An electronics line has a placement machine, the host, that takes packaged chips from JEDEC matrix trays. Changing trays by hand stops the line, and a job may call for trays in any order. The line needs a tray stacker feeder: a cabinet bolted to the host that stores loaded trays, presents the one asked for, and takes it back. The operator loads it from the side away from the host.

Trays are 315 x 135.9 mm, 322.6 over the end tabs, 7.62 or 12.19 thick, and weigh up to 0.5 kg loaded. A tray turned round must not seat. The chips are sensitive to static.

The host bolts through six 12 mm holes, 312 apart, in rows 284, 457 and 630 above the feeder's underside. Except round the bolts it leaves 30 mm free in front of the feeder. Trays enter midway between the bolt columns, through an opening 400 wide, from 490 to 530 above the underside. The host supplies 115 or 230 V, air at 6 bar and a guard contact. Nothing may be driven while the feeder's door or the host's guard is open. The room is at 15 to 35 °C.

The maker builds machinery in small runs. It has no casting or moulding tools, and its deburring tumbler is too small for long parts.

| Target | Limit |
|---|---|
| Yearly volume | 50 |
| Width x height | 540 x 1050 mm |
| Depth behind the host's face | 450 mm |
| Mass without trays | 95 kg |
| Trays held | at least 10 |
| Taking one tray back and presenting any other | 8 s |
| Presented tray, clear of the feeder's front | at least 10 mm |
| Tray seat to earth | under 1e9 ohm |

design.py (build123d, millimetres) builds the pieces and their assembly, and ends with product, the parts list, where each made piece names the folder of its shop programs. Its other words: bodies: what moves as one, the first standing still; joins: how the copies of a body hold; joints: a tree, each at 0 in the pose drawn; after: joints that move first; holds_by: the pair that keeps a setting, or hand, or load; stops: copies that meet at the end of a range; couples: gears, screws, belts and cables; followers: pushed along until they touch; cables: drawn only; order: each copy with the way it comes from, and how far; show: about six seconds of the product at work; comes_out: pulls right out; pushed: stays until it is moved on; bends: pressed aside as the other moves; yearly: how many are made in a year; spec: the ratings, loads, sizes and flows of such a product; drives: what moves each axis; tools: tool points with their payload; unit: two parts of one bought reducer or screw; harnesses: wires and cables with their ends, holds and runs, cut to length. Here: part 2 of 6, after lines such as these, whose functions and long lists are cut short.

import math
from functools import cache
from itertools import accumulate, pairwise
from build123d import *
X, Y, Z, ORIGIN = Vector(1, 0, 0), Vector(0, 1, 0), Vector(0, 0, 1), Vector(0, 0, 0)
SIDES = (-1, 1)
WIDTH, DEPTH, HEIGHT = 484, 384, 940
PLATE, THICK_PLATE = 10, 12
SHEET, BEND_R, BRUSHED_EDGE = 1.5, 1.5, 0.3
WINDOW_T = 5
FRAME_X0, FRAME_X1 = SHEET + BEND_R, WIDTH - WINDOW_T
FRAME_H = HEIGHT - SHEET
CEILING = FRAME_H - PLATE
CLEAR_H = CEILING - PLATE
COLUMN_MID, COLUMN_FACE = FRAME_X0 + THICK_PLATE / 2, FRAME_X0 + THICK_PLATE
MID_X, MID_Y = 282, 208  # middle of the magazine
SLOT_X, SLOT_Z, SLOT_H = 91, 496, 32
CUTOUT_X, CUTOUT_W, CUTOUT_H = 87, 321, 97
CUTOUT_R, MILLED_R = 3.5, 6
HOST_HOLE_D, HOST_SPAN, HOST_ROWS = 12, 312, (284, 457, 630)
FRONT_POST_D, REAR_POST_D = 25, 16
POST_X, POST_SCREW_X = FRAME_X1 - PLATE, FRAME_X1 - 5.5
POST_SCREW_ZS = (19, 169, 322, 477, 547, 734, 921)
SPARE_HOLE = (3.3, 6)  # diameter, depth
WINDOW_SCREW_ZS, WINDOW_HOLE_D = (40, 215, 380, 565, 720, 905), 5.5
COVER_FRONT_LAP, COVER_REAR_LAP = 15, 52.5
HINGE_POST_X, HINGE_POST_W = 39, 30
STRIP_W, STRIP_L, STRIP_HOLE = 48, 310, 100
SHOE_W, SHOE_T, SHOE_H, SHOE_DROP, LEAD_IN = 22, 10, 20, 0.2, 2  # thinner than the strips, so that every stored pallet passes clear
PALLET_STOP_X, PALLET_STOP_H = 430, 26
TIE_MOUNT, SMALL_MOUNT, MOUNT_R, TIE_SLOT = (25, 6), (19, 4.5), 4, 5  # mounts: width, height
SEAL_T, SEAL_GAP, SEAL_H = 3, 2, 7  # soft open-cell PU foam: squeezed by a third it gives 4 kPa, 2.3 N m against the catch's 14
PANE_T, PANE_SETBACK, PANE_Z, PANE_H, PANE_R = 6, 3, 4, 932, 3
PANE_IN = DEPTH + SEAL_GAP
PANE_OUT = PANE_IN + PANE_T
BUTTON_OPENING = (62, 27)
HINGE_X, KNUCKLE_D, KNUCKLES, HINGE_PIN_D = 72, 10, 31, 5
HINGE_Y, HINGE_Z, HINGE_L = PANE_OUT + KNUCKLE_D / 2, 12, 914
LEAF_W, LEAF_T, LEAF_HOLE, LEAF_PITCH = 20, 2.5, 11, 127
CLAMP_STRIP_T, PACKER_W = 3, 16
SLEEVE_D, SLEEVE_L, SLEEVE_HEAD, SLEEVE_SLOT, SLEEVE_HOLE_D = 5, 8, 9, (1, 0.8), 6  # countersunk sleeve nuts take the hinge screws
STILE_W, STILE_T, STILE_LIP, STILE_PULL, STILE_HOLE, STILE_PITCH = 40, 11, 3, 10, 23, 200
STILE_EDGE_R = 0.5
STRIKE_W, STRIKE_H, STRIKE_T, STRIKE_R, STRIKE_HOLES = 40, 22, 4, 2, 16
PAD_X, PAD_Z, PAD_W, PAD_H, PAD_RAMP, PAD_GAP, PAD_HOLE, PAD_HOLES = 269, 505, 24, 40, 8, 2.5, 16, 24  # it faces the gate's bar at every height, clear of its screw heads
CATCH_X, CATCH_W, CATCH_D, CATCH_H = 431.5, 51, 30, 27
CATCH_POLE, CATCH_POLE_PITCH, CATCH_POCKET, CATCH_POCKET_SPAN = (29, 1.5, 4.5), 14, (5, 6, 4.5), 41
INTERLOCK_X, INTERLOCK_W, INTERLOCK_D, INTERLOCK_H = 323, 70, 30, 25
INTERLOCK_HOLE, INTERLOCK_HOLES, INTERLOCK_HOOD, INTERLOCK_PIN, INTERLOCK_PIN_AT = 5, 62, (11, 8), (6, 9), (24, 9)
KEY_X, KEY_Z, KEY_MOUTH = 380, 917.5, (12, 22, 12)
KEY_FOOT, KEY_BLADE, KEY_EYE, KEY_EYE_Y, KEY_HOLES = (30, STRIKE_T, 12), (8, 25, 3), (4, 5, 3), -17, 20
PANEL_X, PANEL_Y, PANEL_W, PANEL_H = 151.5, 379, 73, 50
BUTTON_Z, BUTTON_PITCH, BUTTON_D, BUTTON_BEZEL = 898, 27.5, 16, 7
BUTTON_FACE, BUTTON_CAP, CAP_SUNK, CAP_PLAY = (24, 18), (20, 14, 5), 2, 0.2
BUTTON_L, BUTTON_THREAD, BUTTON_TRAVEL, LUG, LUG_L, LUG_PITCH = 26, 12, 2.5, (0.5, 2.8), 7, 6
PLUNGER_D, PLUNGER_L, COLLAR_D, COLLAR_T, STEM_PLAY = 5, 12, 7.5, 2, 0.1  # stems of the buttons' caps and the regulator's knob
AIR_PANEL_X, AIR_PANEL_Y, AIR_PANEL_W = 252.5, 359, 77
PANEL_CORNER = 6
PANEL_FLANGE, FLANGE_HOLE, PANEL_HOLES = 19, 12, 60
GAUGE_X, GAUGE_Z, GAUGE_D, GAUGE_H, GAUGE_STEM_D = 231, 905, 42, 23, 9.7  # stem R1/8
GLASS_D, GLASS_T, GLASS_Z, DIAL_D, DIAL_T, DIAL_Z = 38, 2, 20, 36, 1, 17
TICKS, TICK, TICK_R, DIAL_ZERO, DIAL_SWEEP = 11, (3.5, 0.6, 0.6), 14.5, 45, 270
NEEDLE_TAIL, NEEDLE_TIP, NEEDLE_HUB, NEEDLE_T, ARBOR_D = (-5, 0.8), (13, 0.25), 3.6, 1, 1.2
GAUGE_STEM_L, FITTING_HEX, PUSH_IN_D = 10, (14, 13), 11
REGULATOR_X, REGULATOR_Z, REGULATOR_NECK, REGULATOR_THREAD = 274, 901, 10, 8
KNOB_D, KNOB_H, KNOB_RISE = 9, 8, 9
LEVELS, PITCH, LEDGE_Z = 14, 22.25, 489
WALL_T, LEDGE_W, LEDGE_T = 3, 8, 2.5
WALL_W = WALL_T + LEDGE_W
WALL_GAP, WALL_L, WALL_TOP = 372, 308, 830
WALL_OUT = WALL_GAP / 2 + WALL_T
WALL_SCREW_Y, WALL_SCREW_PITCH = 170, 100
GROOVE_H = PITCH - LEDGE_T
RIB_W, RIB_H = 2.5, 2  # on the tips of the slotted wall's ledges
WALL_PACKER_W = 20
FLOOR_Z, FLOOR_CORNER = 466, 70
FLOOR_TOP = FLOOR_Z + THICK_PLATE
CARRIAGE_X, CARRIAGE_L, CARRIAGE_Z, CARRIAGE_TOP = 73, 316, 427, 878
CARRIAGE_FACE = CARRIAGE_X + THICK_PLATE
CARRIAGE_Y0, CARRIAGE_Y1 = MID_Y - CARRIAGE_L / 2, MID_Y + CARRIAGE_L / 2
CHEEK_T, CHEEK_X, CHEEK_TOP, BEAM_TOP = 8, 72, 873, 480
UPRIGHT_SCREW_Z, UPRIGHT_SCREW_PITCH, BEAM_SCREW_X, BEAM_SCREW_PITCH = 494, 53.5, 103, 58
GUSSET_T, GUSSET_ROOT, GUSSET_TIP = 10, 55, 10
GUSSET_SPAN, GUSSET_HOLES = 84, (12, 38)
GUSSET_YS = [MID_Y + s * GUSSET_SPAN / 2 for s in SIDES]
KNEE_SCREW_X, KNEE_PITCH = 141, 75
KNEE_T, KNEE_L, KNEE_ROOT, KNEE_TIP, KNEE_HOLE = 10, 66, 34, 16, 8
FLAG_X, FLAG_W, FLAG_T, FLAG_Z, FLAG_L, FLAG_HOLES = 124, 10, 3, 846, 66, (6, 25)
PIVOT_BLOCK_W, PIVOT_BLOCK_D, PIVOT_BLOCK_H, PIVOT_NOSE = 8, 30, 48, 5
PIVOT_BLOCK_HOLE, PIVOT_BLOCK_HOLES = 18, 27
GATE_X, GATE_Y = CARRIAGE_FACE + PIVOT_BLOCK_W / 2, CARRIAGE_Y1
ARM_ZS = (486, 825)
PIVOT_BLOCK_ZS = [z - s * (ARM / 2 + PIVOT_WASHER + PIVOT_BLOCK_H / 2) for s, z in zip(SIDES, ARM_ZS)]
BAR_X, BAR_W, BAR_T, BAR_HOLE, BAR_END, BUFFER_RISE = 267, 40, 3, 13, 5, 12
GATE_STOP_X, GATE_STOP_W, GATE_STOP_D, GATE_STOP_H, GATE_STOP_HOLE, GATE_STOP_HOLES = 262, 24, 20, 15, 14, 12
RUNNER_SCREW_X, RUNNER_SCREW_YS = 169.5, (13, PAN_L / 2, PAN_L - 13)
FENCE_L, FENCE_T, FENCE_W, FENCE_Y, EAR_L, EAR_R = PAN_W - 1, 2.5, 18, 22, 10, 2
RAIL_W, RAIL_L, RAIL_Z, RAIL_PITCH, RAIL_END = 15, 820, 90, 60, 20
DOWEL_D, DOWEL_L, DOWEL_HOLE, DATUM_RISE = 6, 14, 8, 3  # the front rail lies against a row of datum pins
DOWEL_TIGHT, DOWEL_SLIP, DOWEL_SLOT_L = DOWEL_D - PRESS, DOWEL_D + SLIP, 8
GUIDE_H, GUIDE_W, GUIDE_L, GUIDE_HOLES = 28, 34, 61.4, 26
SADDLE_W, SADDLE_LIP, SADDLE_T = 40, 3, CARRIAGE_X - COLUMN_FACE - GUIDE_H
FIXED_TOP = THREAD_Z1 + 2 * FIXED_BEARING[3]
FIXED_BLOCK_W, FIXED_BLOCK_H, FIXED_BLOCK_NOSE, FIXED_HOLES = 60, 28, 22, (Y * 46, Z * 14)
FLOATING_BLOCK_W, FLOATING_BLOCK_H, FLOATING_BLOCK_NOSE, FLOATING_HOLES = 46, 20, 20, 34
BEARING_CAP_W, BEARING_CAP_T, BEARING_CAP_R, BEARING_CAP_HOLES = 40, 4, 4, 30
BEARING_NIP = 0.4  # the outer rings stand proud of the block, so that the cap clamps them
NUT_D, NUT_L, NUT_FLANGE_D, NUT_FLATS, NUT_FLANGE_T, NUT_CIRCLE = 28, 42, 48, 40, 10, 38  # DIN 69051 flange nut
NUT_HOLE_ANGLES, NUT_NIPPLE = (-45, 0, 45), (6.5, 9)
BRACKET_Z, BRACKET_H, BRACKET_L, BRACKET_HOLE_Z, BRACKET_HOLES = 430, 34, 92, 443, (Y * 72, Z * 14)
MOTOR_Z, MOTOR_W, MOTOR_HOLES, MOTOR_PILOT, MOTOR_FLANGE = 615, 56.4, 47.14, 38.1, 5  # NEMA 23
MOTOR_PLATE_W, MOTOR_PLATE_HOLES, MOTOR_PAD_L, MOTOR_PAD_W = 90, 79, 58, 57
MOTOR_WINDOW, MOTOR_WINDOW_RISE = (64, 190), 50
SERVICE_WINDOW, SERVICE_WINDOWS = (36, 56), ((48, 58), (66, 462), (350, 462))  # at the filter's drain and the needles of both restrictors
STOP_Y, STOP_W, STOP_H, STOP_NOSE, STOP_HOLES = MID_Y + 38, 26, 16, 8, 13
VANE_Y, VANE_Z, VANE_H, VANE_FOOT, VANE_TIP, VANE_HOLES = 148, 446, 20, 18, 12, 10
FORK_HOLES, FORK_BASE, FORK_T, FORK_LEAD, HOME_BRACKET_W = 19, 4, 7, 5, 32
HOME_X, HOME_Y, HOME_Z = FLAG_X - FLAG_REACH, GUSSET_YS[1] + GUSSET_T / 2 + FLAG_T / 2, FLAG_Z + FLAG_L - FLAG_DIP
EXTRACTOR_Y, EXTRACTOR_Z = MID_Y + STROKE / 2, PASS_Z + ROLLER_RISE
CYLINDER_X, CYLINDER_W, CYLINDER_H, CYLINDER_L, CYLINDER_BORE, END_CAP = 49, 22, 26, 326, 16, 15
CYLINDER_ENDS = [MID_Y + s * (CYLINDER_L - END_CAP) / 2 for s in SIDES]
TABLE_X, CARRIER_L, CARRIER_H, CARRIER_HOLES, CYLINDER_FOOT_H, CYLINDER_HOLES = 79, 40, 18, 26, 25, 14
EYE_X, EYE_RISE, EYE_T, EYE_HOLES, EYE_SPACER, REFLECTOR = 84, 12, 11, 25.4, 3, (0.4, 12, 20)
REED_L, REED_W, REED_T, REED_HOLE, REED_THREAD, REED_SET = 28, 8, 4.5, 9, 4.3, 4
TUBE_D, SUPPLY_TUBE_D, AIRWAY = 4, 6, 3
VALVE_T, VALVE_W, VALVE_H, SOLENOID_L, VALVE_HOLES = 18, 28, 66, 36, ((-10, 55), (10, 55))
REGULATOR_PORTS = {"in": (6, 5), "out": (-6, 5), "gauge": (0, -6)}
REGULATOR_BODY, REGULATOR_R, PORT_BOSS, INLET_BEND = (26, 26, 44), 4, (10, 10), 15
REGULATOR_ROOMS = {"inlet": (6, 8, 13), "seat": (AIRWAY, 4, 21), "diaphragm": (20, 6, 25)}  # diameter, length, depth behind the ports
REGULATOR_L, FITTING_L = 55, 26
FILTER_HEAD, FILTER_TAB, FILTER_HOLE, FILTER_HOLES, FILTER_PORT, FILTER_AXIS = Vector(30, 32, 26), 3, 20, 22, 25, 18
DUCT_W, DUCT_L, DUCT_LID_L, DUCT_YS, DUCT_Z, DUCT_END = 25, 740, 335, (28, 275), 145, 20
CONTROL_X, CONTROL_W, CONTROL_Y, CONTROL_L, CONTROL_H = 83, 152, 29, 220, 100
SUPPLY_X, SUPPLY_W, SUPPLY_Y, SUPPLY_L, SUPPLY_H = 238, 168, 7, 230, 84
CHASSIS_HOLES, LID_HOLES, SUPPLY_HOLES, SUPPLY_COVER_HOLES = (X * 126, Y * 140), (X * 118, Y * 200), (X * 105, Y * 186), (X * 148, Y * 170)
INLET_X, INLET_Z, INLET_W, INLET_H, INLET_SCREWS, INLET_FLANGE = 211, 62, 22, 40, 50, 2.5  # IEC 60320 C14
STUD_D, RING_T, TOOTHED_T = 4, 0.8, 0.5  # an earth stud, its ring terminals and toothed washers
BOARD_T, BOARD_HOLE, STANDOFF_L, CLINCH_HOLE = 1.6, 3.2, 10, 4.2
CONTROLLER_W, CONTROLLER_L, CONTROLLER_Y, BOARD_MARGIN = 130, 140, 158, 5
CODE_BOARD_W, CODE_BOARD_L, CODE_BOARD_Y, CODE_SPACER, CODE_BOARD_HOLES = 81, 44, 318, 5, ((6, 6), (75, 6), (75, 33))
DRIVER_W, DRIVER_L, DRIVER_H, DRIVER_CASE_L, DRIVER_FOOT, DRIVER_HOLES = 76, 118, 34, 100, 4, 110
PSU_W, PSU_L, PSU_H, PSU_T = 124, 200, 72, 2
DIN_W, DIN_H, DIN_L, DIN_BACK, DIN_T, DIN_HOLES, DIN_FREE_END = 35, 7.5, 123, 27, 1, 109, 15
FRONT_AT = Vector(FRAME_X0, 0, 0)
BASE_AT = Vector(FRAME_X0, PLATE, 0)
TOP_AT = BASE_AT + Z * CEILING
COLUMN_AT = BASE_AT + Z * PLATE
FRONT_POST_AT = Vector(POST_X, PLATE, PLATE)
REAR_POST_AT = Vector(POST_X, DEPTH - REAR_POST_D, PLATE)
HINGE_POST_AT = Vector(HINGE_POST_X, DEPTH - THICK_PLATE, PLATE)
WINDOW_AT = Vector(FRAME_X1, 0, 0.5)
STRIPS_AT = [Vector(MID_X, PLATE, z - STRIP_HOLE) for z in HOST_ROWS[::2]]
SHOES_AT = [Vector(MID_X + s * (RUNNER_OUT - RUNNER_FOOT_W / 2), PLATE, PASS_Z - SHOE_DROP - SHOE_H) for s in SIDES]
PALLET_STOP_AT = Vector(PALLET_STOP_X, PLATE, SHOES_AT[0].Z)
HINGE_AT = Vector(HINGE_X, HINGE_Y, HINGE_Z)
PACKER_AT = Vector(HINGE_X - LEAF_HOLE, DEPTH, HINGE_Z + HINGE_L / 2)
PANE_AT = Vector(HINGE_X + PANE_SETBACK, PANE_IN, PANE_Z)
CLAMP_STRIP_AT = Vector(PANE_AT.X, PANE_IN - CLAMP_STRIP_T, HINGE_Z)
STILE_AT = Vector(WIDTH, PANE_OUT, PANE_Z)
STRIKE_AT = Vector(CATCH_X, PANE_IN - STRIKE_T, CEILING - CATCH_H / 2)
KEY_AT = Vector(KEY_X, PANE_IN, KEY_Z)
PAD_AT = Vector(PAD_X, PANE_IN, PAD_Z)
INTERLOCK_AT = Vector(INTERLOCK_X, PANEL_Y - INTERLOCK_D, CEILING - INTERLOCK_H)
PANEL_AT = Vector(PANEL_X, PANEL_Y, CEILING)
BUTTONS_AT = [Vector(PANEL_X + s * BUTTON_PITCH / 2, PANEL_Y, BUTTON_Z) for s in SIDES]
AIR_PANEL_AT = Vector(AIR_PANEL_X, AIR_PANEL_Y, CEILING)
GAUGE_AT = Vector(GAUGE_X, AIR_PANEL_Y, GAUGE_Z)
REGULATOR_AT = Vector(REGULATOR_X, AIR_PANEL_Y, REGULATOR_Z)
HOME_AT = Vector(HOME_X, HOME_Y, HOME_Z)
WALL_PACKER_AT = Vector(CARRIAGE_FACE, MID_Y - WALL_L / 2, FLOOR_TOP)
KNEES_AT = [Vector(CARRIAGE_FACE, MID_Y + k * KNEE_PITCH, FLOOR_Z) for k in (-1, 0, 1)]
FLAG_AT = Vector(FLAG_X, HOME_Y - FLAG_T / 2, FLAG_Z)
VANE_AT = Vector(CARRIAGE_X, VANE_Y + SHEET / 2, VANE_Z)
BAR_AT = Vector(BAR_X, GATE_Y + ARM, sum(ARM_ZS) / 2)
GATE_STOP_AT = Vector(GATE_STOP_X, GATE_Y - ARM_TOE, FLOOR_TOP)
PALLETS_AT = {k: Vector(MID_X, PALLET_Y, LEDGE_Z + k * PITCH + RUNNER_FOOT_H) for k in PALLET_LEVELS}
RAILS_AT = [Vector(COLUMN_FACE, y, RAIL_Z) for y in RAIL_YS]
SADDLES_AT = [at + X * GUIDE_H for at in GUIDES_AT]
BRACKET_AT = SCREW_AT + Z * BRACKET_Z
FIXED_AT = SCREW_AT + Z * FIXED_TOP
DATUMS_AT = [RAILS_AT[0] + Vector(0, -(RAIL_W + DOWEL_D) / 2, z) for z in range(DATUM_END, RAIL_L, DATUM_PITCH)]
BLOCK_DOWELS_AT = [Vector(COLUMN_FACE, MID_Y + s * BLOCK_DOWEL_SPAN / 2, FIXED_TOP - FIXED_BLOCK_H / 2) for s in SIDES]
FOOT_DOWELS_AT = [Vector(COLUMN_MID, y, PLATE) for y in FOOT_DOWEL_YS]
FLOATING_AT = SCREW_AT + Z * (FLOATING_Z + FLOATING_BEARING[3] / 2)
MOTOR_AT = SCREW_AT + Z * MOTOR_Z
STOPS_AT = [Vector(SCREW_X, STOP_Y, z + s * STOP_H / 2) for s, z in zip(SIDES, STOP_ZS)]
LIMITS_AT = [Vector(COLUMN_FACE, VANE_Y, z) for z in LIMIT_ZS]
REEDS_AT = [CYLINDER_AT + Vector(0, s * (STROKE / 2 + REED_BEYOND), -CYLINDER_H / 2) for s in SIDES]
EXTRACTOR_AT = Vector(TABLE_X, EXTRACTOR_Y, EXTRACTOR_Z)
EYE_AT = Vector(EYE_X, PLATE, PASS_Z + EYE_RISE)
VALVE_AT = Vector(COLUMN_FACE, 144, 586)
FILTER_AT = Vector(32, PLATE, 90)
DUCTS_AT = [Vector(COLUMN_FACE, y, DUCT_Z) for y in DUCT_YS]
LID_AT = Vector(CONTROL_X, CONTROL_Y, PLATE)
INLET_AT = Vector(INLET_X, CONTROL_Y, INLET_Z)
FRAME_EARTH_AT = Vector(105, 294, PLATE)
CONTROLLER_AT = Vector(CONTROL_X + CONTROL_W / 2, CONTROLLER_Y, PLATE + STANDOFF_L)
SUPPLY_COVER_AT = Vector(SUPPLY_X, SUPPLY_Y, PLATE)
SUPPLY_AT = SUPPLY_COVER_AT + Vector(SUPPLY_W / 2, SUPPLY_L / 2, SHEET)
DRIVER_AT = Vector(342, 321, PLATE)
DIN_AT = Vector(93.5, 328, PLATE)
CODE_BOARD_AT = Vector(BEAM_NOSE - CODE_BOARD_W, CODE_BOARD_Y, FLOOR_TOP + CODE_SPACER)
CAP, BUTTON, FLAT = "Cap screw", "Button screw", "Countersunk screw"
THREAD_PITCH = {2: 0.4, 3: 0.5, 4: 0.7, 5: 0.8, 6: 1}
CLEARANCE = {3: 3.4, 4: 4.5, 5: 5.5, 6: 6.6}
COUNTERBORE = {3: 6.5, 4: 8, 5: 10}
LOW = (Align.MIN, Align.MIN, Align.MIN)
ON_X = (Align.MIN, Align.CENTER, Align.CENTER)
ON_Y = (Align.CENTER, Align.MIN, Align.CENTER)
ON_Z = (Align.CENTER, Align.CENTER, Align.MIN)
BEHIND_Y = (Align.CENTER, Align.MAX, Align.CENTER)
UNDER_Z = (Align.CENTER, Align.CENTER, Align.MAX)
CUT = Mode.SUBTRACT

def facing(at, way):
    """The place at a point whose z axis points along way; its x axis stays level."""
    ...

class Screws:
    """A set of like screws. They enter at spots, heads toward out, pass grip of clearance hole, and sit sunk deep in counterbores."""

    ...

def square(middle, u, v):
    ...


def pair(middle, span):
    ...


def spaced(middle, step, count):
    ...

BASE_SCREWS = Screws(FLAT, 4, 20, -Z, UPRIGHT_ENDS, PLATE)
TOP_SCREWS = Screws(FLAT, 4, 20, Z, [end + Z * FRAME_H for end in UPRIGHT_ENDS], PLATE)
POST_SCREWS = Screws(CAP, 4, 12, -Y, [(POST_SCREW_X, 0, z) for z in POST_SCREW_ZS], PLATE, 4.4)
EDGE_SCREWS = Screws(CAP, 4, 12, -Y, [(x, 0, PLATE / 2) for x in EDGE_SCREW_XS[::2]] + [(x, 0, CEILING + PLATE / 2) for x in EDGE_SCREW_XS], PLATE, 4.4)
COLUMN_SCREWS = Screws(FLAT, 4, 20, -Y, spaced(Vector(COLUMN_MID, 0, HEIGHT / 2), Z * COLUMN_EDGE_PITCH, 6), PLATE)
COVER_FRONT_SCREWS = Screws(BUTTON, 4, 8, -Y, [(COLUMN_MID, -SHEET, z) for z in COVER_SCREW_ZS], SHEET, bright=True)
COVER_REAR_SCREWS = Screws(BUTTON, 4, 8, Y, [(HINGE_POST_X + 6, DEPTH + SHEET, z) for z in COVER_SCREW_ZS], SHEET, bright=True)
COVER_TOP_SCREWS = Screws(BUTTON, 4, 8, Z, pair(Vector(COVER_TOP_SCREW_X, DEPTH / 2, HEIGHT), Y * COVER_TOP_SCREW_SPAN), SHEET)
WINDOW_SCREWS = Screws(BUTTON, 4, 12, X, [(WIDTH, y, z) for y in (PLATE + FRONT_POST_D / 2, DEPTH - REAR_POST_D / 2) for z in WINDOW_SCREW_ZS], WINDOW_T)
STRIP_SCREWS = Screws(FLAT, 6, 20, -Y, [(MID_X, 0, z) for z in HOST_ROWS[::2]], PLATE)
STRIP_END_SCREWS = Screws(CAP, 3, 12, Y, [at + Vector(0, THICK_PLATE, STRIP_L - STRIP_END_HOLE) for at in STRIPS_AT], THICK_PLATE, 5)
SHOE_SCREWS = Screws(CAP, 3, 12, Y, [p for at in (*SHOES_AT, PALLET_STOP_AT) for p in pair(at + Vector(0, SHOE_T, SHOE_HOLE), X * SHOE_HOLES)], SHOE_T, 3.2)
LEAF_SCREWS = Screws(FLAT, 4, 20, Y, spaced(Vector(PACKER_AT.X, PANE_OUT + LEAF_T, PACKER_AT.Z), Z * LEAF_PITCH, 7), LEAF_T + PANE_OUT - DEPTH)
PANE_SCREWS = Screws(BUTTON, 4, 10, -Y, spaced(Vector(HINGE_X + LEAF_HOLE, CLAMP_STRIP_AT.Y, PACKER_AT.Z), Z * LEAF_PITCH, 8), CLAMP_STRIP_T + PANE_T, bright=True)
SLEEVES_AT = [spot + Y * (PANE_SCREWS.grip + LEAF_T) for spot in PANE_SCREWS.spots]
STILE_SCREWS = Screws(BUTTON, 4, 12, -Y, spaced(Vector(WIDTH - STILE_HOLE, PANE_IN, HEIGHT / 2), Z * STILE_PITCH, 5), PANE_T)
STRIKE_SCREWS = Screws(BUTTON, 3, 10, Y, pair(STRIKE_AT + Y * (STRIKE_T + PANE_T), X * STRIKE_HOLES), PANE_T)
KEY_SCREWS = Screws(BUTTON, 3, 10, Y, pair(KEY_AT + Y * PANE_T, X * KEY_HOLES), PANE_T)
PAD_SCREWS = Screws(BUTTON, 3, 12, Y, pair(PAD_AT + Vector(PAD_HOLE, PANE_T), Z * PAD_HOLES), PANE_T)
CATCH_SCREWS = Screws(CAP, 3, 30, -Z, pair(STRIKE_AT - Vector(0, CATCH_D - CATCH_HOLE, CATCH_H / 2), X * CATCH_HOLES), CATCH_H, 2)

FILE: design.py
INTERLOCK_SCREWS = Screws(CAP, 3, 30, -Z, pair(INTERLOCK_AT + Vector(INTERLOCK_W / 2, INTERLOCK_D - INTERLOCK_HOLE, 0), X * INTERLOCK_HOLES), INTERLOCK_H, bright=True)
PANEL_SCREWS = Screws(CAP, 3, 6, -Z, [p for at in (PANEL_AT, AIR_PANEL_AT) for p in pair(at - Vector(0, FLANGE_HOLE, SHEET), X * PANEL_HOLES)], SHEET)
HOME_BRACKET_SCREWS = Screws(CAP, 3, 6, -Z, pair(Vector(HOME_X - FLANGE_HOLE, HOME_Y, CEILING - SHEET), Y * FORK_HOLES), SHEET)
HOME_SCREWS = Screws(CAP, 3, 10, X, pair(HOME_AT + X * FORK_BASE, Y * FORK_HOLES), FORK_BASE + SHEET)

# Magazine
CHEEK_HOLES = ([(CARRIAGE_X + THICK_PLATE / 2, UPRIGHT_SCREW_Z + UPRIGHT_SCREW_PITCH * k) for k in range(8)]
               + [(BEAM_SCREW_X + BEAM_SCREW_PITCH * k, FLOOR_Z + THICK_PLATE / 2) for k in range(7)])
WALL_XS = [MID_X + s * (WALL_OUT - WALL_W / 2) for s in SIDES]
PIVOT_HOLES = [p for z in PIVOT_BLOCK_ZS for p in pair(Vector(CARRIAGE_X, GATE_Y - PIVOT_BLOCK_HOLE, z), Z * PIVOT_BLOCK_HOLES)]
FRONT_CHEEK_SCREWS = Screws(CAP, 3, 16, -Y, [(x, CARRIAGE_Y0 - CHEEK_T, z) for x, z in CHEEK_HOLES], CHEEK_T)
REAR_CHEEK_SCREWS = Screws(CAP, 3, 16, Y, [(x, CARRIAGE_Y1 + CHEEK_T, z) for x, z in CHEEK_HOLES], CHEEK_T)
WALL_SCREWS = Screws(CAP, 4, 12, -Z, [p for x in WALL_XS for p in spaced(Vector(x, WALL_SCREW_Y, FLOOR_Z), Y * WALL_SCREW_PITCH, 3)], THICK_PLATE, 6)
WALL_PACKER_SCREWS = Screws(FLAT, 3, 20, X, [(MID_X - WALL_GAP / 2, WALL_PACKER_AT.Y + WALL_PACKER_W / 2, LEDGE_Z + k * PITCH + (GROOVE_H + RIB_H) / 2)
                                             for k in range(0, LEVELS + 1, 2)], WALL_T + PIVOT_BLOCK_W)
KNEE_SCREWS = Screws(CAP, 4, 12, -X, [at - Vector(THICK_PLATE, 0, KNEE_HOLE) for at in KNEES_AT], THICK_PLATE, 6)
FLOOR_SCREWS = Screws(FLAT, 4, 20, Z, [(KNEE_SCREW_X, at.Y, FLOOR_TOP) for at in KNEES_AT], THICK_PLATE)
GUSSET_SCREWS = Screws(CAP, 4, 12, -X, [(CARRIAGE_X, y, WALL_TOP + z) for y in GUSSET_YS for z in GUSSET_HOLES], THICK_PLATE, 6)
GUSSET_ROOT_SCREWS = Screws(CAP, 4, 50, Z, [(WALL_XS[0], y, WALL_TOP + GUSSET_ROOT) for y in GUSSET_YS], GUSSET_ROOT, 12)
GUSSET_TIP_SCREWS = Screws(BUTTON, 4, 16, Z, [(WALL_XS[1], y, WALL_TOP + GUSSET_TIP) for y in GUSSET_YS], GUSSET_TIP, bright=True)
FLAG_SCREWS = Screws(CAP, 3, 10, Y, [FLAG_AT + Vector(0, FLAG_T, z) for z in FLAG_HOLES], FLAG_T)
VANE_SCREWS = Screws(BUTTON, 3, 6, -X, pair(VANE_AT - Vector(SHEET, FLANGE_HOLE, 0), Z * VANE_HOLES), SHEET)
PIVOT_BOLT = Screws(CAP, 5, 25, -X, PIVOT_HOLES[:1], THICK_PLATE + PIVOT_BLOCK_W + WALL_T, 6)
PIVOT_SCREWS = Screws(CAP, 5, 12, -X, PIVOT_HOLES[1:], THICK_PLATE, 7.5)
BAR_SCREWS = Screws(BUTTON, 3, 8, Y, square(BAR_AT + Y * BAR_T, X * 2 * BAR_HOLE, Z * (ARM_ZS[1] - ARM_ZS[0])), BAR_T)
GATE_STOP_SCREWS = Screws(CAP, 3, 16, Z, pair(GATE_STOP_AT + Vector(0, -GATE_STOP_HOLE, GATE_STOP_H), X * GATE_STOP_HOLES), GATE_STOP_H, 4)
CODE_BOARD_SCREWS = Screws(CAP, 3, 12, Z, [CODE_BOARD_AT + Vector(x, y, BOARD_T) for x, y in CODE_BOARD_HOLES], BOARD_T + CODE_SPACER, bright=True)
FENCE_SCREWS = Screws(BUTTON, 3, 10, Z, [p for at in PALLETS_AT.values() for y in RUNNER_SCREW_YS[:2] for p in pair(at + Vector(0, y, SHEET + FENCE_T), X * 2 * RUNNER_SCREW_X)],
                      SHEET + FENCE_T)  # fence and holder
PAN_SCREWS = Screws(BUTTON, 3, 8, Z, [p for at in PALLETS_AT.values() for p in pair(at + Vector(0, RUNNER_SCREW_YS[2], SHEET), X * 2 * RUNNER_SCREW_X)], SHEET)

# Lift drive and extractor
RAIL_SCREWS = Screws(CAP, 4, 16, X, [at + Vector(RAIL_W, 0, z) for at in RAILS_AT for z in range(RAIL_END, RAIL_L, RAIL_PITCH)], RAIL_W, 5.3)
SADDLE_SCREWS = Screws(CAP, 4, 30, X, [p for at in SADDLES_AT for p in square(at + X * SADDLE_T, Y * GUIDE_HOLES, Z * GUIDE_HOLES)], SADDLE_T, 5.4)
CARRIAGE_SCREWS = Screws(CAP, 5, 16, X, [p for at in SADDLES_AT for p in pair(Vector(CARRIAGE_FACE, at.Y, at.Z), Y * GUIDE_HOLES)], THICK_PLATE, 5.5)
BRACKET_SCREWS = Screws(CAP, 5, 16, X, square(Vector(CARRIAGE_FACE, MID_Y, BRACKET_HOLE_Z), *BRACKET_HOLES), THICK_PLATE, 5.5)
NUT_SCREWS = Screws(CAP, 5, 20, -Z, [BRACKET_AT - Z * NUT_FLANGE_T + (Y * s * NUT_CIRCLE / 2).rotate(Axis.Z, a) for s in SIDES for a in NUT_HOLE_ANGLES], NUT_FLANGE_T)
FIXED_SCREWS = Screws(CAP, 5, 16, -X, square(Vector(FRAME_X0, MID_Y, FIXED_TOP - FIXED_BLOCK_H / 2), *FIXED_HOLES), THICK_PLATE, 5.5)
FLOATING_SCREWS = Screws(CAP, 5, 16, -X, pair(Vector(FRAME_X0, MID_Y, FLOATING_AT.Z), Y * FLOATING_HOLES), THICK_PLATE, 5.5)
MOTOR_PLATE_SCREWS = Screws(CAP, 5, 16, -X, pair(Vector(FRAME_X0, MID_Y, MOTOR_Z - THICK_PLATE / 2), Y * MOTOR_PLATE_HOLES), THICK_PLATE, 5.5)
STOP_SCREWS = Screws(CAP, 5, 16, -X, [p for at in STOPS_AT for p in pair(Vector(FRAME_X0, at.Y, at.Z), Y * STOP_HOLES)], THICK_PLATE, 5.5)
BEARING_CAP_SCREWS = Screws(CAP, 3, 10, Z, square(FIXED_AT + Z * BEARING_CAP_T, X * BEARING_CAP_HOLES, Y * BEARING_CAP_HOLES), BEARING_CAP_T + BEARING_NIP)
MOTOR_SCREWS = Screws(CAP, 4, 12, Z, square(MOTOR_AT + Z * MOTOR_FLANGE, X * MOTOR_HOLES, Y * MOTOR_HOLES), MOTOR_FLANGE)
LIMIT_SCREWS = Screws(CAP, 3, 10, X, [p for at in LIMITS_AT for p in pair(at + X * FORK_BASE, Y * FORK_HOLES)], FORK_BASE)
CYLINDER_SCREWS = Screws(CAP, 4, 60, X, [p for y in CYLINDER_ENDS for p in pair(Vector(CYLINDER_X + CYLINDER_W, y, EXTRACTOR_Z), Z * CYLINDER_HOLES)],
                         CYLINDER_X + CYLINDER_W - COLUMN_FACE, 4.4)
REED_SCREWS = Screws(BUTTON, 3, 8, -Z, [at + Vector(0, s * REED_HOLE, -REED_T) for s, at in zip(SIDES, REEDS_AT)], REED_T)
EXTRACTOR_SCREWS = Screws(CAP, 4, 12, X, pair(EXTRACTOR_AT + X * THICK_PLATE, Y * CARRIER_HOLES), THICK_PLATE, 6)
EYE_SCREWS = Screws(CAP, 3, 30, Y, pair(EYE_AT + Y * (2 * EYE_T + EYE_SPACER), Z * EYE_HOLES), 2 * EYE_T + EYE_SPACER)
VALVE_SCREWS = Screws(CAP, 3, 25, X, [VALVE_AT + Vector(VALVE_T, y, z) for y, z in VALVE_HOLES], VALVE_T)
FILTER_SCREWS = Screws(BUTTON, 3, 8, Y, pair(FILTER_AT + Vector(0, FILTER_TAB, FILTER_HOLE), X * FILTER_HOLES), FILTER_TAB)
DUCT_SCREWS = Screws(BUTTON, 4, 8, X, [at + Vector(SHEET, 0, z) for at in DUCTS_AT for z in (DUCT_END, DUCT_L / 2, DUCT_L - DUCT_END)], SHEET)

# Electrics
CHASSIS_SCREWS = Screws(BUTTON, 4, 8, Z, square(LID_AT + Vector(CONTROL_W / 2, CONTROL_L / 2, SHEET), *CHASSIS_HOLES), SHEET)
LID_SCREWS = Screws(BUTTON, 3, 6, Z, square(LID_AT + Vector(CONTROL_W / 2, CONTROL_L / 2, CONTROL_H), *LID_HOLES), SHEET)
CONTROLLER_SCREWS = Screws(BUTTON, 3, 6, Z, [p for row in spaced(CONTROLLER_AT + Z * BOARD_T, Y * (CONTROLLER_L / 2 - BOARD_MARGIN), 3)
                                             for p in pair(row, X * (CONTROLLER_W - 2 * BOARD_MARGIN))], BOARD_T)
MAINS_SCREWS = Screws(BUTTON, 3, 8, -Y, pair(INLET_AT - Y * INLET_FLANGE, Z * INLET_SCREWS), INLET_FLANGE + SHEET)
SUPPLY_SCREWS = Screws(BUTTON, 4, 12, Z, square(SUPPLY_AT + Z * PSU_T, *SUPPLY_HOLES), PSU_T + SHEET)
SUPPLY_COVER_SCREWS = Screws(BUTTON, 3, 6, Z, square(SUPPLY_COVER_AT + Vector(SUPPLY_W / 2, SUPPLY_L / 2, SUPPLY_H), *SUPPLY_COVER_HOLES), SHEET)
DRIVER_SCREWS = Screws(BUTTON, 4, 12, Z, pair(DRIVER_AT + Z * DRIVER_FOOT, Y * DRIVER_HOLES), DRIVER_FOOT)
DIN_SCREWS = Screws(BUTTON, 4, 8, Z, pair(DIN_AT + Vector(DIN_L / 2, 0, DIN_T), X * DIN_HOLES), DIN_T)


# Features


def block(size, at=ORIGIN, align=LOW, mode=Mode.ADD):
    with Locations(at):
        Box(*size, align=align, mode=mode)


def boss(d, length, *spots, way=Z, mode=Mode.ADD):
    with Locations([facing(at, way) for at in spots or [ORIGIN]]):
        Cylinder(d / 2, length, align=ON_Z, mode=mode)


def bore(d, length, *spots, way=Z):
    boss(d, length, *spots, way=way, mode=CUT)


def hexagon(across_flats, length, z=0, mode=Mode.ADD):
    with BuildSketch(Plane.XY.offset(z)) as section:
        RegularPolygon(across_flats / 2, 6, major_radius=False)
    extrude(section.sketch, length, mode=mode)


def opening(plane, middle, width, height, radius, reach=THICK_PLATE):
    """A round-cornered window, cut reach deep to both sides of the plane."""
    with BuildSketch(plane) as outline:
        with Locations(middle):
            RectangleRounded(width, height, radius)
    extrude(outline.sketch, reach, both=True, mode=CUT)


def screw_holes(origin, *sets):
    """Clearance holes, counterbored or countersunk as each set needs, in the piece whose origin lies there."""
    for screws in sets:
        radius = CLEARANCE[screws.d] / 2
        with Locations(screws.places(0, origin)):
            if screws.kind == FLAT:
                CounterSinkHole(radius, 1.12 * screws.d, screws.grip, 90)
            elif screws.sunk:
                CounterBoreHole(radius, COUNTERBORE[screws.d] / 2, screws.sunk, screws.grip)
            else:
                Hole(radius, screws.grip)


def tapped_holes(origin, *sets, through=0):
    """Threads through a thickness, or blind: tapped two pitches past the screw's tip and drilled two further."""
    for screws in sets:
        pitch = THREAD_PITCH[screws.d]
        with Locations(screws.places(screws.grip, origin)):
            Hole(screws.d / 2, through or screws.engaged + 2 * pitch)
            if not through:
                Hole((screws.d - pitch) / 2, screws.engaged + 4 * pitch)


def dowel_holes(origin, spots, way, d, depth=DOWEL_HOLE):
    """Reamed: tight in the piece that holds the pins, a sliding fit in its mate."""
    bore(d, depth, *[at - origin for at in spots], way=way)


def folded(plane, *corners):
    """The section of a folded sheet whose outside runs through the corners, turning left at each."""
    outer = [Vector(corner) for corner in corners]
    inward = [Z.cross(b - a).normalized() * SHEET for a, b in pairwise(outer)]
    inner = [point + before + after for point, before, after in zip(outer, [ORIGIN, *inward], [*inward, ORIGIN])]
    with BuildSketch(plane) as section:
        with BuildLine():
            FilletPolyline(*outer, radius=BEND_R + SHEET)
            FilletPolyline(*inner, radius=BEND_R)
            Line(outer[0], inner[0])
            Line(outer[-1], inner[-1])
        make_face()
    return section.sketch


def break_rim():
    """Both edges of a folded sheet's cut rim, at its sides and foot, as the deburring brush leaves them."""
    rim = faces().filter_by(lambda face: face.normal_at() != Z and any(round(edge.length, 2) == SHEET for edge in face.edges()))
    chamfer(rim.edges().filter_by(lambda edge: round(edge.length, 2) > SHEET), BRUSHED_EDGE)


# Frame and skin


def make_front_plate():
    width = FRAME_X1 - FRAME_X0
    with BuildPart() as plate:
        block((width, PLATE, FRAME_H))
        opening(Plane.XZ, (width, SLOT_Z + SLOT_H / 2), 2 * (FRAME_X1 - SLOT_X), SLOT_H, CUTOUT_R)
        opening(Plane.XZ, (CUTOUT_X + CUTOUT_W / 2 - FRAME_X0, 0), CUTOUT_W, 2 * CUTOUT_H, CUTOUT_R)
        bore(HOST_HOLE_D, PLATE, *[p for z in HOST_ROWS for p in pair(Vector(MID_X, 0, z) - FRONT_AT, X * HOST_SPAN)], way=Y)
        screw_holes(FRONT_AT, POST_SCREWS, EDGE_SCREWS, COLUMN_SCREWS, STRIP_SCREWS)
        tapped_holes(FRONT_AT, COVER_FRONT_SCREWS, through=PLATE)
        tapped_holes(FRONT_AT, STRIP_END_SCREWS, SHOE_SCREWS, EYE_SCREWS, FILTER_SCREWS)
    return plate.part


def make_base_plate():
    with BuildPart() as plate:
        block((FRAME_X1 - FRAME_X0, DEPTH - PLATE, PLATE))
        screw_holes(BASE_AT, BASE_SCREWS)
        tapped_holes(BASE_AT, EDGE_SCREWS)
        tapped_holes(BASE_AT, CHASSIS_SCREWS, SUPPLY_SCREWS, DRIVER_SCREWS, DIN_SCREWS, through=PLATE)
        bore(STUD_D, PLATE, FRAME_EARTH_AT - BASE_AT, way=-Z)  # tapped
        # The column's front dowel places it; the rear one squares it, in a slot that leaves their distance free
        dowel_holes(BASE_AT, FOOT_DOWELS_AT[:1], -Z, DOWEL_SLIP, PLATE)
        with BuildSketch():
            with Locations(FOOT_DOWELS_AT[1] - BASE_AT - Z * PLATE):
                SlotOverall(DOWEL_SLOT_L, DOWEL_SLIP, rotation=90)
        extrude(amount=PLATE, mode=CUT)
    return plate.part


def make_top_plate():
    with BuildPart() as plate:
        block((FRAME_X1 - FRAME_X0, DEPTH - PLATE, PLATE))
        screw_holes(TOP_AT, TOP_SCREWS)
        tapped_holes(TOP_AT, COVER_TOP_SCREWS, through=PLATE)
        tapped_holes(TOP_AT, EDGE_SCREWS, CATCH_SCREWS, INTERLOCK_SCREWS, PANEL_SCREWS, HOME_BRACKET_SCREWS)
    return plate.part


def make_column_plate():
    """Carries rails, ball screw, motor and extractor"""
    with BuildPart() as plate:
        block((THICK_PLATE, DEPTH - PLATE, CLEAR_H))
        opening(Plane.YZ, (MID_Y - PLATE, MOTOR_Z + MOTOR_WINDOW_RISE - PLATE), *MOTOR_WINDOW, MILLED_R)  # motor and coupling
        opening(Plane.YZ, [(y - PLATE, z - PLATE) for y, z in SERVICE_WINDOWS], *SERVICE_WINDOW, MILLED_R)
        screw_holes(COLUMN_AT, FIXED_SCREWS, FLOATING_SCREWS, MOTOR_PLATE_SCREWS, STOP_SCREWS)
        tapped_holes(COLUMN_AT, CYLINDER_SCREWS, through=THICK_PLATE)
        tapped_holes(COLUMN_AT, RAIL_SCREWS, LIMIT_SCREWS, VALVE_SCREWS, DUCT_SCREWS, BASE_SCREWS, TOP_SCREWS, COLUMN_SCREWS)
        dowel_holes(COLUMN_AT, DATUMS_AT + BLOCK_DOWELS_AT, -X, DOWEL_TIGHT, THICK_PLATE)
        dowel_holes(COLUMN_AT, FOOT_DOWELS_AT, Z, DOWEL_TIGHT)
        with Locations([at + Z * DOWEL_HOLE - COLUMN_AT for at in FOOT_DOWELS_AT]):
            Cone(DOWEL_TIGHT / 2, 0, 0.3 * DOWEL_D, align=ON_Z, mode=CUT)  # the drill's point
    return plate.part


def make_front_post():
    with BuildPart() as post:
        block((PLATE, FRONT_POST_D, CLEAR_H))
        tapped_holes(FRONT_POST_AT, BASE_SCREWS, TOP_SCREWS, POST_SCREWS)
        tapped_holes(FRONT_POST_AT, WINDOW_SCREWS, through=PLATE)
        with Locations(POST_SCREWS.places(POST_SCREWS.grip, FRONT_POST_AT)):
            Hole((POST_SCREWS.d - THREAD_PITCH[POST_SCREWS.d]) / 2, FRONT_POST_D)  # the tap drill goes right through
    return post.part


def make_rear_post():
    with BuildPart() as post:
        block((PLATE, REAR_POST_D, CLEAR_H))
        tapped_holes(REAR_POST_AT, BASE_SCREWS, TOP_SCREWS)
        tapped_holes(REAR_POST_AT, WINDOW_SCREWS, through=PLATE)
        bore(*SPARE_HOLE, *[Vector(POST_SCREW_X, DEPTH, z) - REAR_POST_AT for z in POST_SCREW_ZS], way=-Y)  # spare holes on the door side
    return post.part


def make_hinge_post():
    with BuildPart() as post:
        block((HINGE_POST_W, THICK_PLATE, CLEAR_H))
        tapped_holes(HINGE_POST_AT, BASE_SCREWS, TOP_SCREWS)
        tapped_holes(HINGE_POST_AT, LEAF_SCREWS, COVER_REAR_SCREWS, through=THICK_PLATE)
    return post.part


def make_side_cover(brushed=True):
    """One sheet wraps the drive bay, goes on over the top, and ends in a lip above the window."""
    shoulder = HEIGHT - BEND_R - SHEET
    side = folded(Plane.XY, (COVER_REAR_LAP, DEPTH + SHEET), (0, DEPTH + SHEET), (0, -SHEET), (COVER_FRONT_LAP, -SHEET))
    top = folded(Plane.XZ.offset(-BEND_R), (WIDTH, CEILING), (WIDTH, HEIGHT), (0, HEIGHT), (0, CEILING))
    with BuildPart() as cover:
        for section, length, way in ((side, shoulder, Z), (top, DEPTH - 2 * BEND_R, Y)):
            with BuildPart():
                extrude(section, length, dir=way)
                if brushed:
                    break_rim()
        screw_holes(ORIGIN, COVER_FRONT_SCREWS, COVER_REAR_SCREWS, COVER_TOP_SCREWS)
    return cover.part


def make_window():
    with BuildPart() as pane:
        block((WINDOW_T, DEPTH, CEILING - 2 * WINDOW_AT.Z))
        with Locations(WINDOW_SCREWS.places(0, WINDOW_AT)):
            Hole(WINDOW_HOLE_D / 2, WINDOW_T)  # room for the acrylic to grow
    return pane.part


def make_retainer_strip():
    """Keeps in every pallet but the one at the slot."""
    with BuildPart() as strip:
        block((STRIP_W, THICK_PLATE, STRIP_L), X * -STRIP_W / 2)
        chamfer(strip.edges().filter_by(Axis.X).group_by(Axis.Y)[-1], LEAD_IN)
        screw_holes(STRIPS_AT[0], STRIP_END_SCREWS)
        tapped_holes(STRIPS_AT[0], STRIP_SCREWS, through=THICK_PLATE)
    return strip.part


def make_sill_shoe():
    """Carries a runner through the slot"""
    with BuildPart() as shoe:
        block((SHOE_W, SHOE_T, SHOE_H), X * -SHOE_W / 2)
        chamfer(shoe.edges().filter_by(Axis.X).group_by(Axis.Y)[-1], LEAD_IN)
        screw_holes(SHOES_AT[0], SHOE_SCREWS)
    return shoe.part


def make_pallet_stop():
    """The offered pallet's stud is pressed on it, which places the tray and earths the pan"""
    with BuildPart() as stop:
        block((SHOE_W, SHOE_T, PALLET_STOP_H), X * -SHOE_W / 2)
        screw_holes(PALLET_STOP_AT, SHOE_SCREWS)
    return stop.part


def make_tie_mount(width, height):
    saddle = width / 2
    with BuildPart() as mount:
        with BuildSketch():
            RectangleRounded(width, width, MOUNT_R)
        extrude(amount=height / 3)
        block((saddle, saddle, height), align=ON_Z)
        for size in ((saddle, TIE_SLOT), (TIE_SLOT, saddle)):
            block((*size, 0.4 * height), Z * height / 3, ON_Z, CUT)
    return mount.part


# Door and controls


def make_hinge_leaf(side):
    """One leaf of the continuous hinge: -1 the fixed one, with the pin; 1 the door's."""
    step = HINGE_L / KNUCKLES
    with BuildPart() as leaf:
        block((LEAF_W, LEAF_T, HINGE_L), (min(0, side * LEAF_W), -KNUCKLE_D / 2, 0))
        boss(KNUCKLE_D, HINGE_L)
        block((KNUCKLE_D + 1, KNUCKLE_D + 1, step), [Z * k * step for k in range(side < 0, KNUCKLES, 2)], ON_Z, CUT)
        if side < 0:
            boss(HINGE_PIN_D, HINGE_L)
            screw_holes(HINGE_AT, LEAF_SCREWS)
        else:
            bore(HINGE_PIN_D + 0.1, HINGE_L)
            with Locations([facing(at - HINGE_AT, Y) for at in SLEEVES_AT]):
                CounterSinkHole(CLEARANCE[SLEEVE_D] / 2, SLEEVE_HEAD / 2, LEAF_T, 90)
    return leaf.part


def make_hinge_packer():
    """Brings the fixed leaf level with the outside of the pane"""
    with BuildPart() as packer:
        block((PACKER_W, PANE_OUT - DEPTH, HINGE_L), align=ON_Y)
        screw_holes(PACKER_AT, LEAF_SCREWS)
    return packer.part

def make_clamp_strip():
    """Squeezes the pane's whole edge against the hinge leaf, so that no screw head bears on the acrylic."""
    with BuildPart() as strip:
        block((LEAF_W, CLAMP_STRIP_T, HINGE_L))
        screw_holes(CLAMP_STRIP_AT, PANE_SCREWS)
    return strip.part


def make_door_pane():
    with BuildPart() as pane:
        block((WIDTH - STILE_LIP - PANE_AT.X, PANE_T, PANE_H))
        fillet(pane.edges().filter_by(Axis.Y).group_by(Axis.X)[0], PANE_R)
        opening(Plane.XZ, (PANEL_X - PANE_AT.X, BUTTON_Z - PANE_Z), *BUTTON_OPENING, PANE_R)
        screw_holes(PANE_AT, STRIKE_SCREWS, KEY_SCREWS, PAD_SCREWS)
        for screws, d in ((PANE_SCREWS, SLEEVE_HOLE_D), (STILE_SCREWS, WINDOW_HOLE_D)):  # room for the acrylic to grow
            with Locations(screws.places(0, PANE_AT)):
                Hole(d / 2, screws.grip)
    return pane.part


def make_door_stile(brushed=True):
    """Stiffens the door's free edge; its undercut is the pull."""
    with BuildPart() as stile:
        with BuildSketch():
            Polygon((0, -PANE_T), (0, STILE_T), (-STILE_W, STILE_T), (-STILE_W, STILE_T - STILE_LIP), (STILE_PULL - STILE_W, STILE_T - STILE_LIP),
                    (STILE_PULL - STILE_W, 0), (-STILE_LIP, 0), (-STILE_LIP, -PANE_T), align=None)
            lip, seat, pull, _ = vertices().group_by(Axis.Y)
            fillet([*lip, seat.sort_by(Axis.X)[0], pull.sort_by(Axis.X)[0]], STILE_EDGE_R)
            fillet(vertices().group_by(Axis.Y)[-1], STILE_LIP / 2)
        extrude(amount=HEIGHT - PANE_Z)
        if brushed:
            chamfer(stile.faces().filter_by(Plane.XY).edges(), BRUSHED_EDGE)  # the sawn ends
        tapped_holes(STILE_AT, STILE_SCREWS)
    return stile.part


def make_gate_pad():
    """Pushes the gate, and with it every pallet, home before the door can shut"""
    thickness = PANE_IN - BAR_AT.Y - BAR_T - PAD_GAP
    with BuildPart() as pad:
        block((PAD_W, thickness, PAD_H), X * PAD_W / 2, BEHIND_Y)
        chamfer(pad.edges().filter_by(Axis.Z).group_by(Axis.Y)[0].sort_by(Axis.X)[0], PAD_RAMP)
        tapped_holes(PAD_AT, PAD_SCREWS, through=thickness)
    return pad.part


def make_door_seal():
    with BuildPart() as seal:
        block((FRAME_X1 - HINGE_X, SEAL_T, SEAL_H))
    return seal.part


def make_strike_plate():
    with BuildPart() as plate:
        with BuildSketch(Plane.XZ):
            RectangleRounded(STRIKE_W, STRIKE_H, STRIKE_R)
        extrude(amount=-STRIKE_T)
        tapped_holes(STRIKE_AT, STRIKE_SCREWS, through=STRIKE_T)
    return plate.part


def make_door_catch():
    with BuildPart() as catch:
        block((CATCH_W, CATCH_D, CATCH_H), align=BEHIND_Y)
        block(CATCH_POLE, pair(ORIGIN, Z * CATCH_POLE_PITCH), BEHIND_Y, CUT)
        block(CATCH_POCKET, square(ORIGIN, X * CATCH_POCKET_SPAN, Z * CATCH_POLE_PITCH), BEHIND_Y, CUT)
        screw_holes(STRIKE_AT, CATCH_SCREWS)
    return catch.part


def make_interlock():
    with BuildPart() as switch:
        block((INTERLOCK_W, INTERLOCK_D, INTERLOCK_H))
        block((INTERLOCK_HOOD[0], INTERLOCK_D, INTERLOCK_HOOD[1]), (INTERLOCK_W, 0, INTERLOCK_H - INTERLOCK_HOOD[1]))
        boss(*INTERLOCK_PIN, (INTERLOCK_W, *INTERLOCK_PIN_AT), way=X)
        block(KEY_MOUTH, Vector(KEY_X, PANEL_Y, KEY_Z) - INTERLOCK_AT, BEHIND_Y, CUT)
        screw_holes(INTERLOCK_AT, INTERLOCK_SCREWS)
    return switch.part


def make_interlock_key():
    with BuildPart() as key:
        block(KEY_FOOT, align=BEHIND_Y)
        block(KEY_BLADE, align=BEHIND_Y)
        block(KEY_EYE, Y * KEY_EYE_Y, BEHIND_Y, CUT)
        tapped_holes(KEY_AT, KEY_SCREWS, through=STRIKE_T)
    return key.part


def hanging_panel(width):
    """A plate that hangs from the top plate by a flange, with cut lower corners."""
    extrude(folded(Plane.YZ, (0, -PANEL_H), (0, 0), (-PANEL_FLANGE, 0)), width / 2, both=True)
    chamfer(edges().filter_by(Axis.Y).group_by(Axis.Z)[0], PANEL_CORNER)


def make_button_panel():
    with BuildPart() as panel:
        hanging_panel(PANEL_W)
        bore(BUTTON_D + 0.2, SHEET, *[at - PANEL_AT for at in BUTTONS_AT], way=-Y)
        screw_holes(PANEL_AT, PANEL_SCREWS)
    return panel.part


def make_air_panel():
    with BuildPart() as panel:
        hanging_panel(AIR_PANEL_W)
        bore(REGULATOR_NECK + 0.2, SHEET, GAUGE_AT - AIR_PANEL_AT, REGULATOR_AT - AIR_PANEL_AT, way=-Y)
        screw_holes(AIR_PANEL_AT, PANEL_SCREWS)
    return panel.part


def stem():
    """Hangs under a cap or knob; its collar keeps it in."""
    boss(PLUNGER_D, PLUNGER_L, way=-Z)
    boss(COLLAR_D, COLLAR_T, Z * -PLUNGER_L, way=-Z)


def stem_guide(top, travel):
    bore(PLUNGER_D + STEM_PLAY, PLUNGER_L, Z * top, way=-Z)
    bore(COLLAR_D + STEM_PLAY, COLLAR_T + travel, Z * (top - PLUNGER_L), way=-Z)


def make_button():
    with BuildPart() as switch:
        block((*BUTTON_FACE, BUTTON_BEZEL), align=ON_Z)
        block((*[side + 2 * CAP_PLAY for side in BUTTON_CAP[:2]], CAP_SUNK + BUTTON_TRAVEL), Z * BUTTON_BEZEL, UNDER_Z, CUT)
        boss(BUTTON_D, BUTTON_THREAD, way=-Z)
        boss(BUTTON_D - 2, BUTTON_L, way=-Z)
        stem_guide(BUTTON_BEZEL - CAP_SUNK, BUTTON_TRAVEL)
        block((*LUG, LUG_L), pair(Z * -BUTTON_L, X * LUG_PITCH), UNDER_Z)  # solder lugs
    return switch.part


def make_button_cap():
    with BuildPart() as cap:
        block(BUTTON_CAP, align=ON_Z)
        chamfer(cap.edges().group_by(Axis.Z)[-1], 0.6)
        stem()
    return cap.part


def make_gauge():
    with BuildPart() as case:
        boss(GAUGE_D, GAUGE_H)
        chamfer(case.edges().filter_by(GeomType.CIRCLE), 1)
        bore(GLASS_D, GLASS_T, Z * GLASS_Z)  # the bezel is rolled over the glass
        bore(DIAL_D, GAUGE_H, Z * DIAL_Z)
        boss(ARBOR_D, DIAL_Z + DIAL_T + NEEDLE_T)
        boss(GAUGE_STEM_D, GAUGE_STEM_L, way=-Z)
        bore(AIRWAY, GAUGE_STEM_L, way=-Z)
    return case.part


def make_gauge_dial():
    with BuildPart() as dial:
        boss(DIAL_D, DIAL_T)
        Hole(1)
        with Locations(Z * DIAL_T), PolarLocations(TICK_R, TICKS, DIAL_ZERO - DIAL_SWEEP, DIAL_SWEEP, endpoint=True):
            Box(*TICK, mode=CUT)
    return dial.part


def make_gauge_needle():
    with BuildPart() as needle:
        with BuildSketch():
            Polygon(*[(x, -y) for x, y in (NEEDLE_TAIL, NEEDLE_TIP)], NEEDLE_TIP, NEEDLE_TAIL, align=None, rotation=DIAL_ZERO)
            Circle(NEEDLE_HUB / 2)
            Circle(ARBOR_D / 2, mode=CUT)
        extrude(amount=NEEDLE_T)
    return needle.part


def make_gauge_fitting():
    with BuildPart() as fitting:
        hexagon(*FITTING_HEX)
        boss(PUSH_IN_D, FITTING_L)
        bore(GAUGE_STEM_D, GAUGE_STEM_L)
        bore(TUBE_D, FITTING_L)
    return fitting.part


def make_regulator():
    """Miniature panel regulator with push-in ports: inlet, outlet and gauge."""
    inlet, *outlets = mouths = [Vector(x, y, -REGULATOR_L) for x, y in REGULATOR_PORTS.values()]
    with BuildPart() as regulator:
        block(REGULATOR_BODY, Z * -SHEET, UNDER_Z)
        fillet(regulator.edges().filter_by(Axis.Z), REGULATOR_R)
        boss(REGULATOR_NECK, REGULATOR_THREAD, Z * -SHEET)
        stem_guide(KNOB_RISE, STEM_PLAY)
        boss(*PORT_BOSS, *mouths)
        bore(TUBE_D, PORT_BOSS[1], *mouths)
        # Inlet chamber, seat, and the diaphragm's chamber that feeds outlet and gauge
        bore(AIRWAY, INLET_BEND + 2, inlet)
        block((inlet.X, AIRWAY, AIRWAY), (0, inlet.Y, INLET_BEND - REGULATOR_L), ON_X, CUT)
        block((AIRWAY, inlet.Y + AIRWAY / 2, AIRWAY), Z * (INLET_BEND - REGULATOR_L), ON_Y, CUT)
        for d, length, depth in REGULATOR_ROOMS.values():
            bore(d, length, Z * (depth - REGULATOR_L))
        bore(AIRWAY, REGULATOR_ROOMS["diaphragm"][2], *outlets)
    return regulator.part


def make_regulator_knob():
    with BuildPart() as knob:
        boss(KNOB_D, KNOB_H)
        chamfer(knob.edges().group_by(Axis.Z)[-1], 0.8)
        stem()
    return knob.part


def make_home_bracket():
    rise = CEILING - HOME_Z
    with BuildPart() as bracket:
        extrude(folded(Plane.XZ, (0, -FORK_T), (0, rise), (-PANEL_FLANGE, rise)), HOME_BRACKET_W / 2, both=True)
        screw_holes(HOME_AT, HOME_SCREWS, HOME_BRACKET_SCREWS)
    return bracket.part
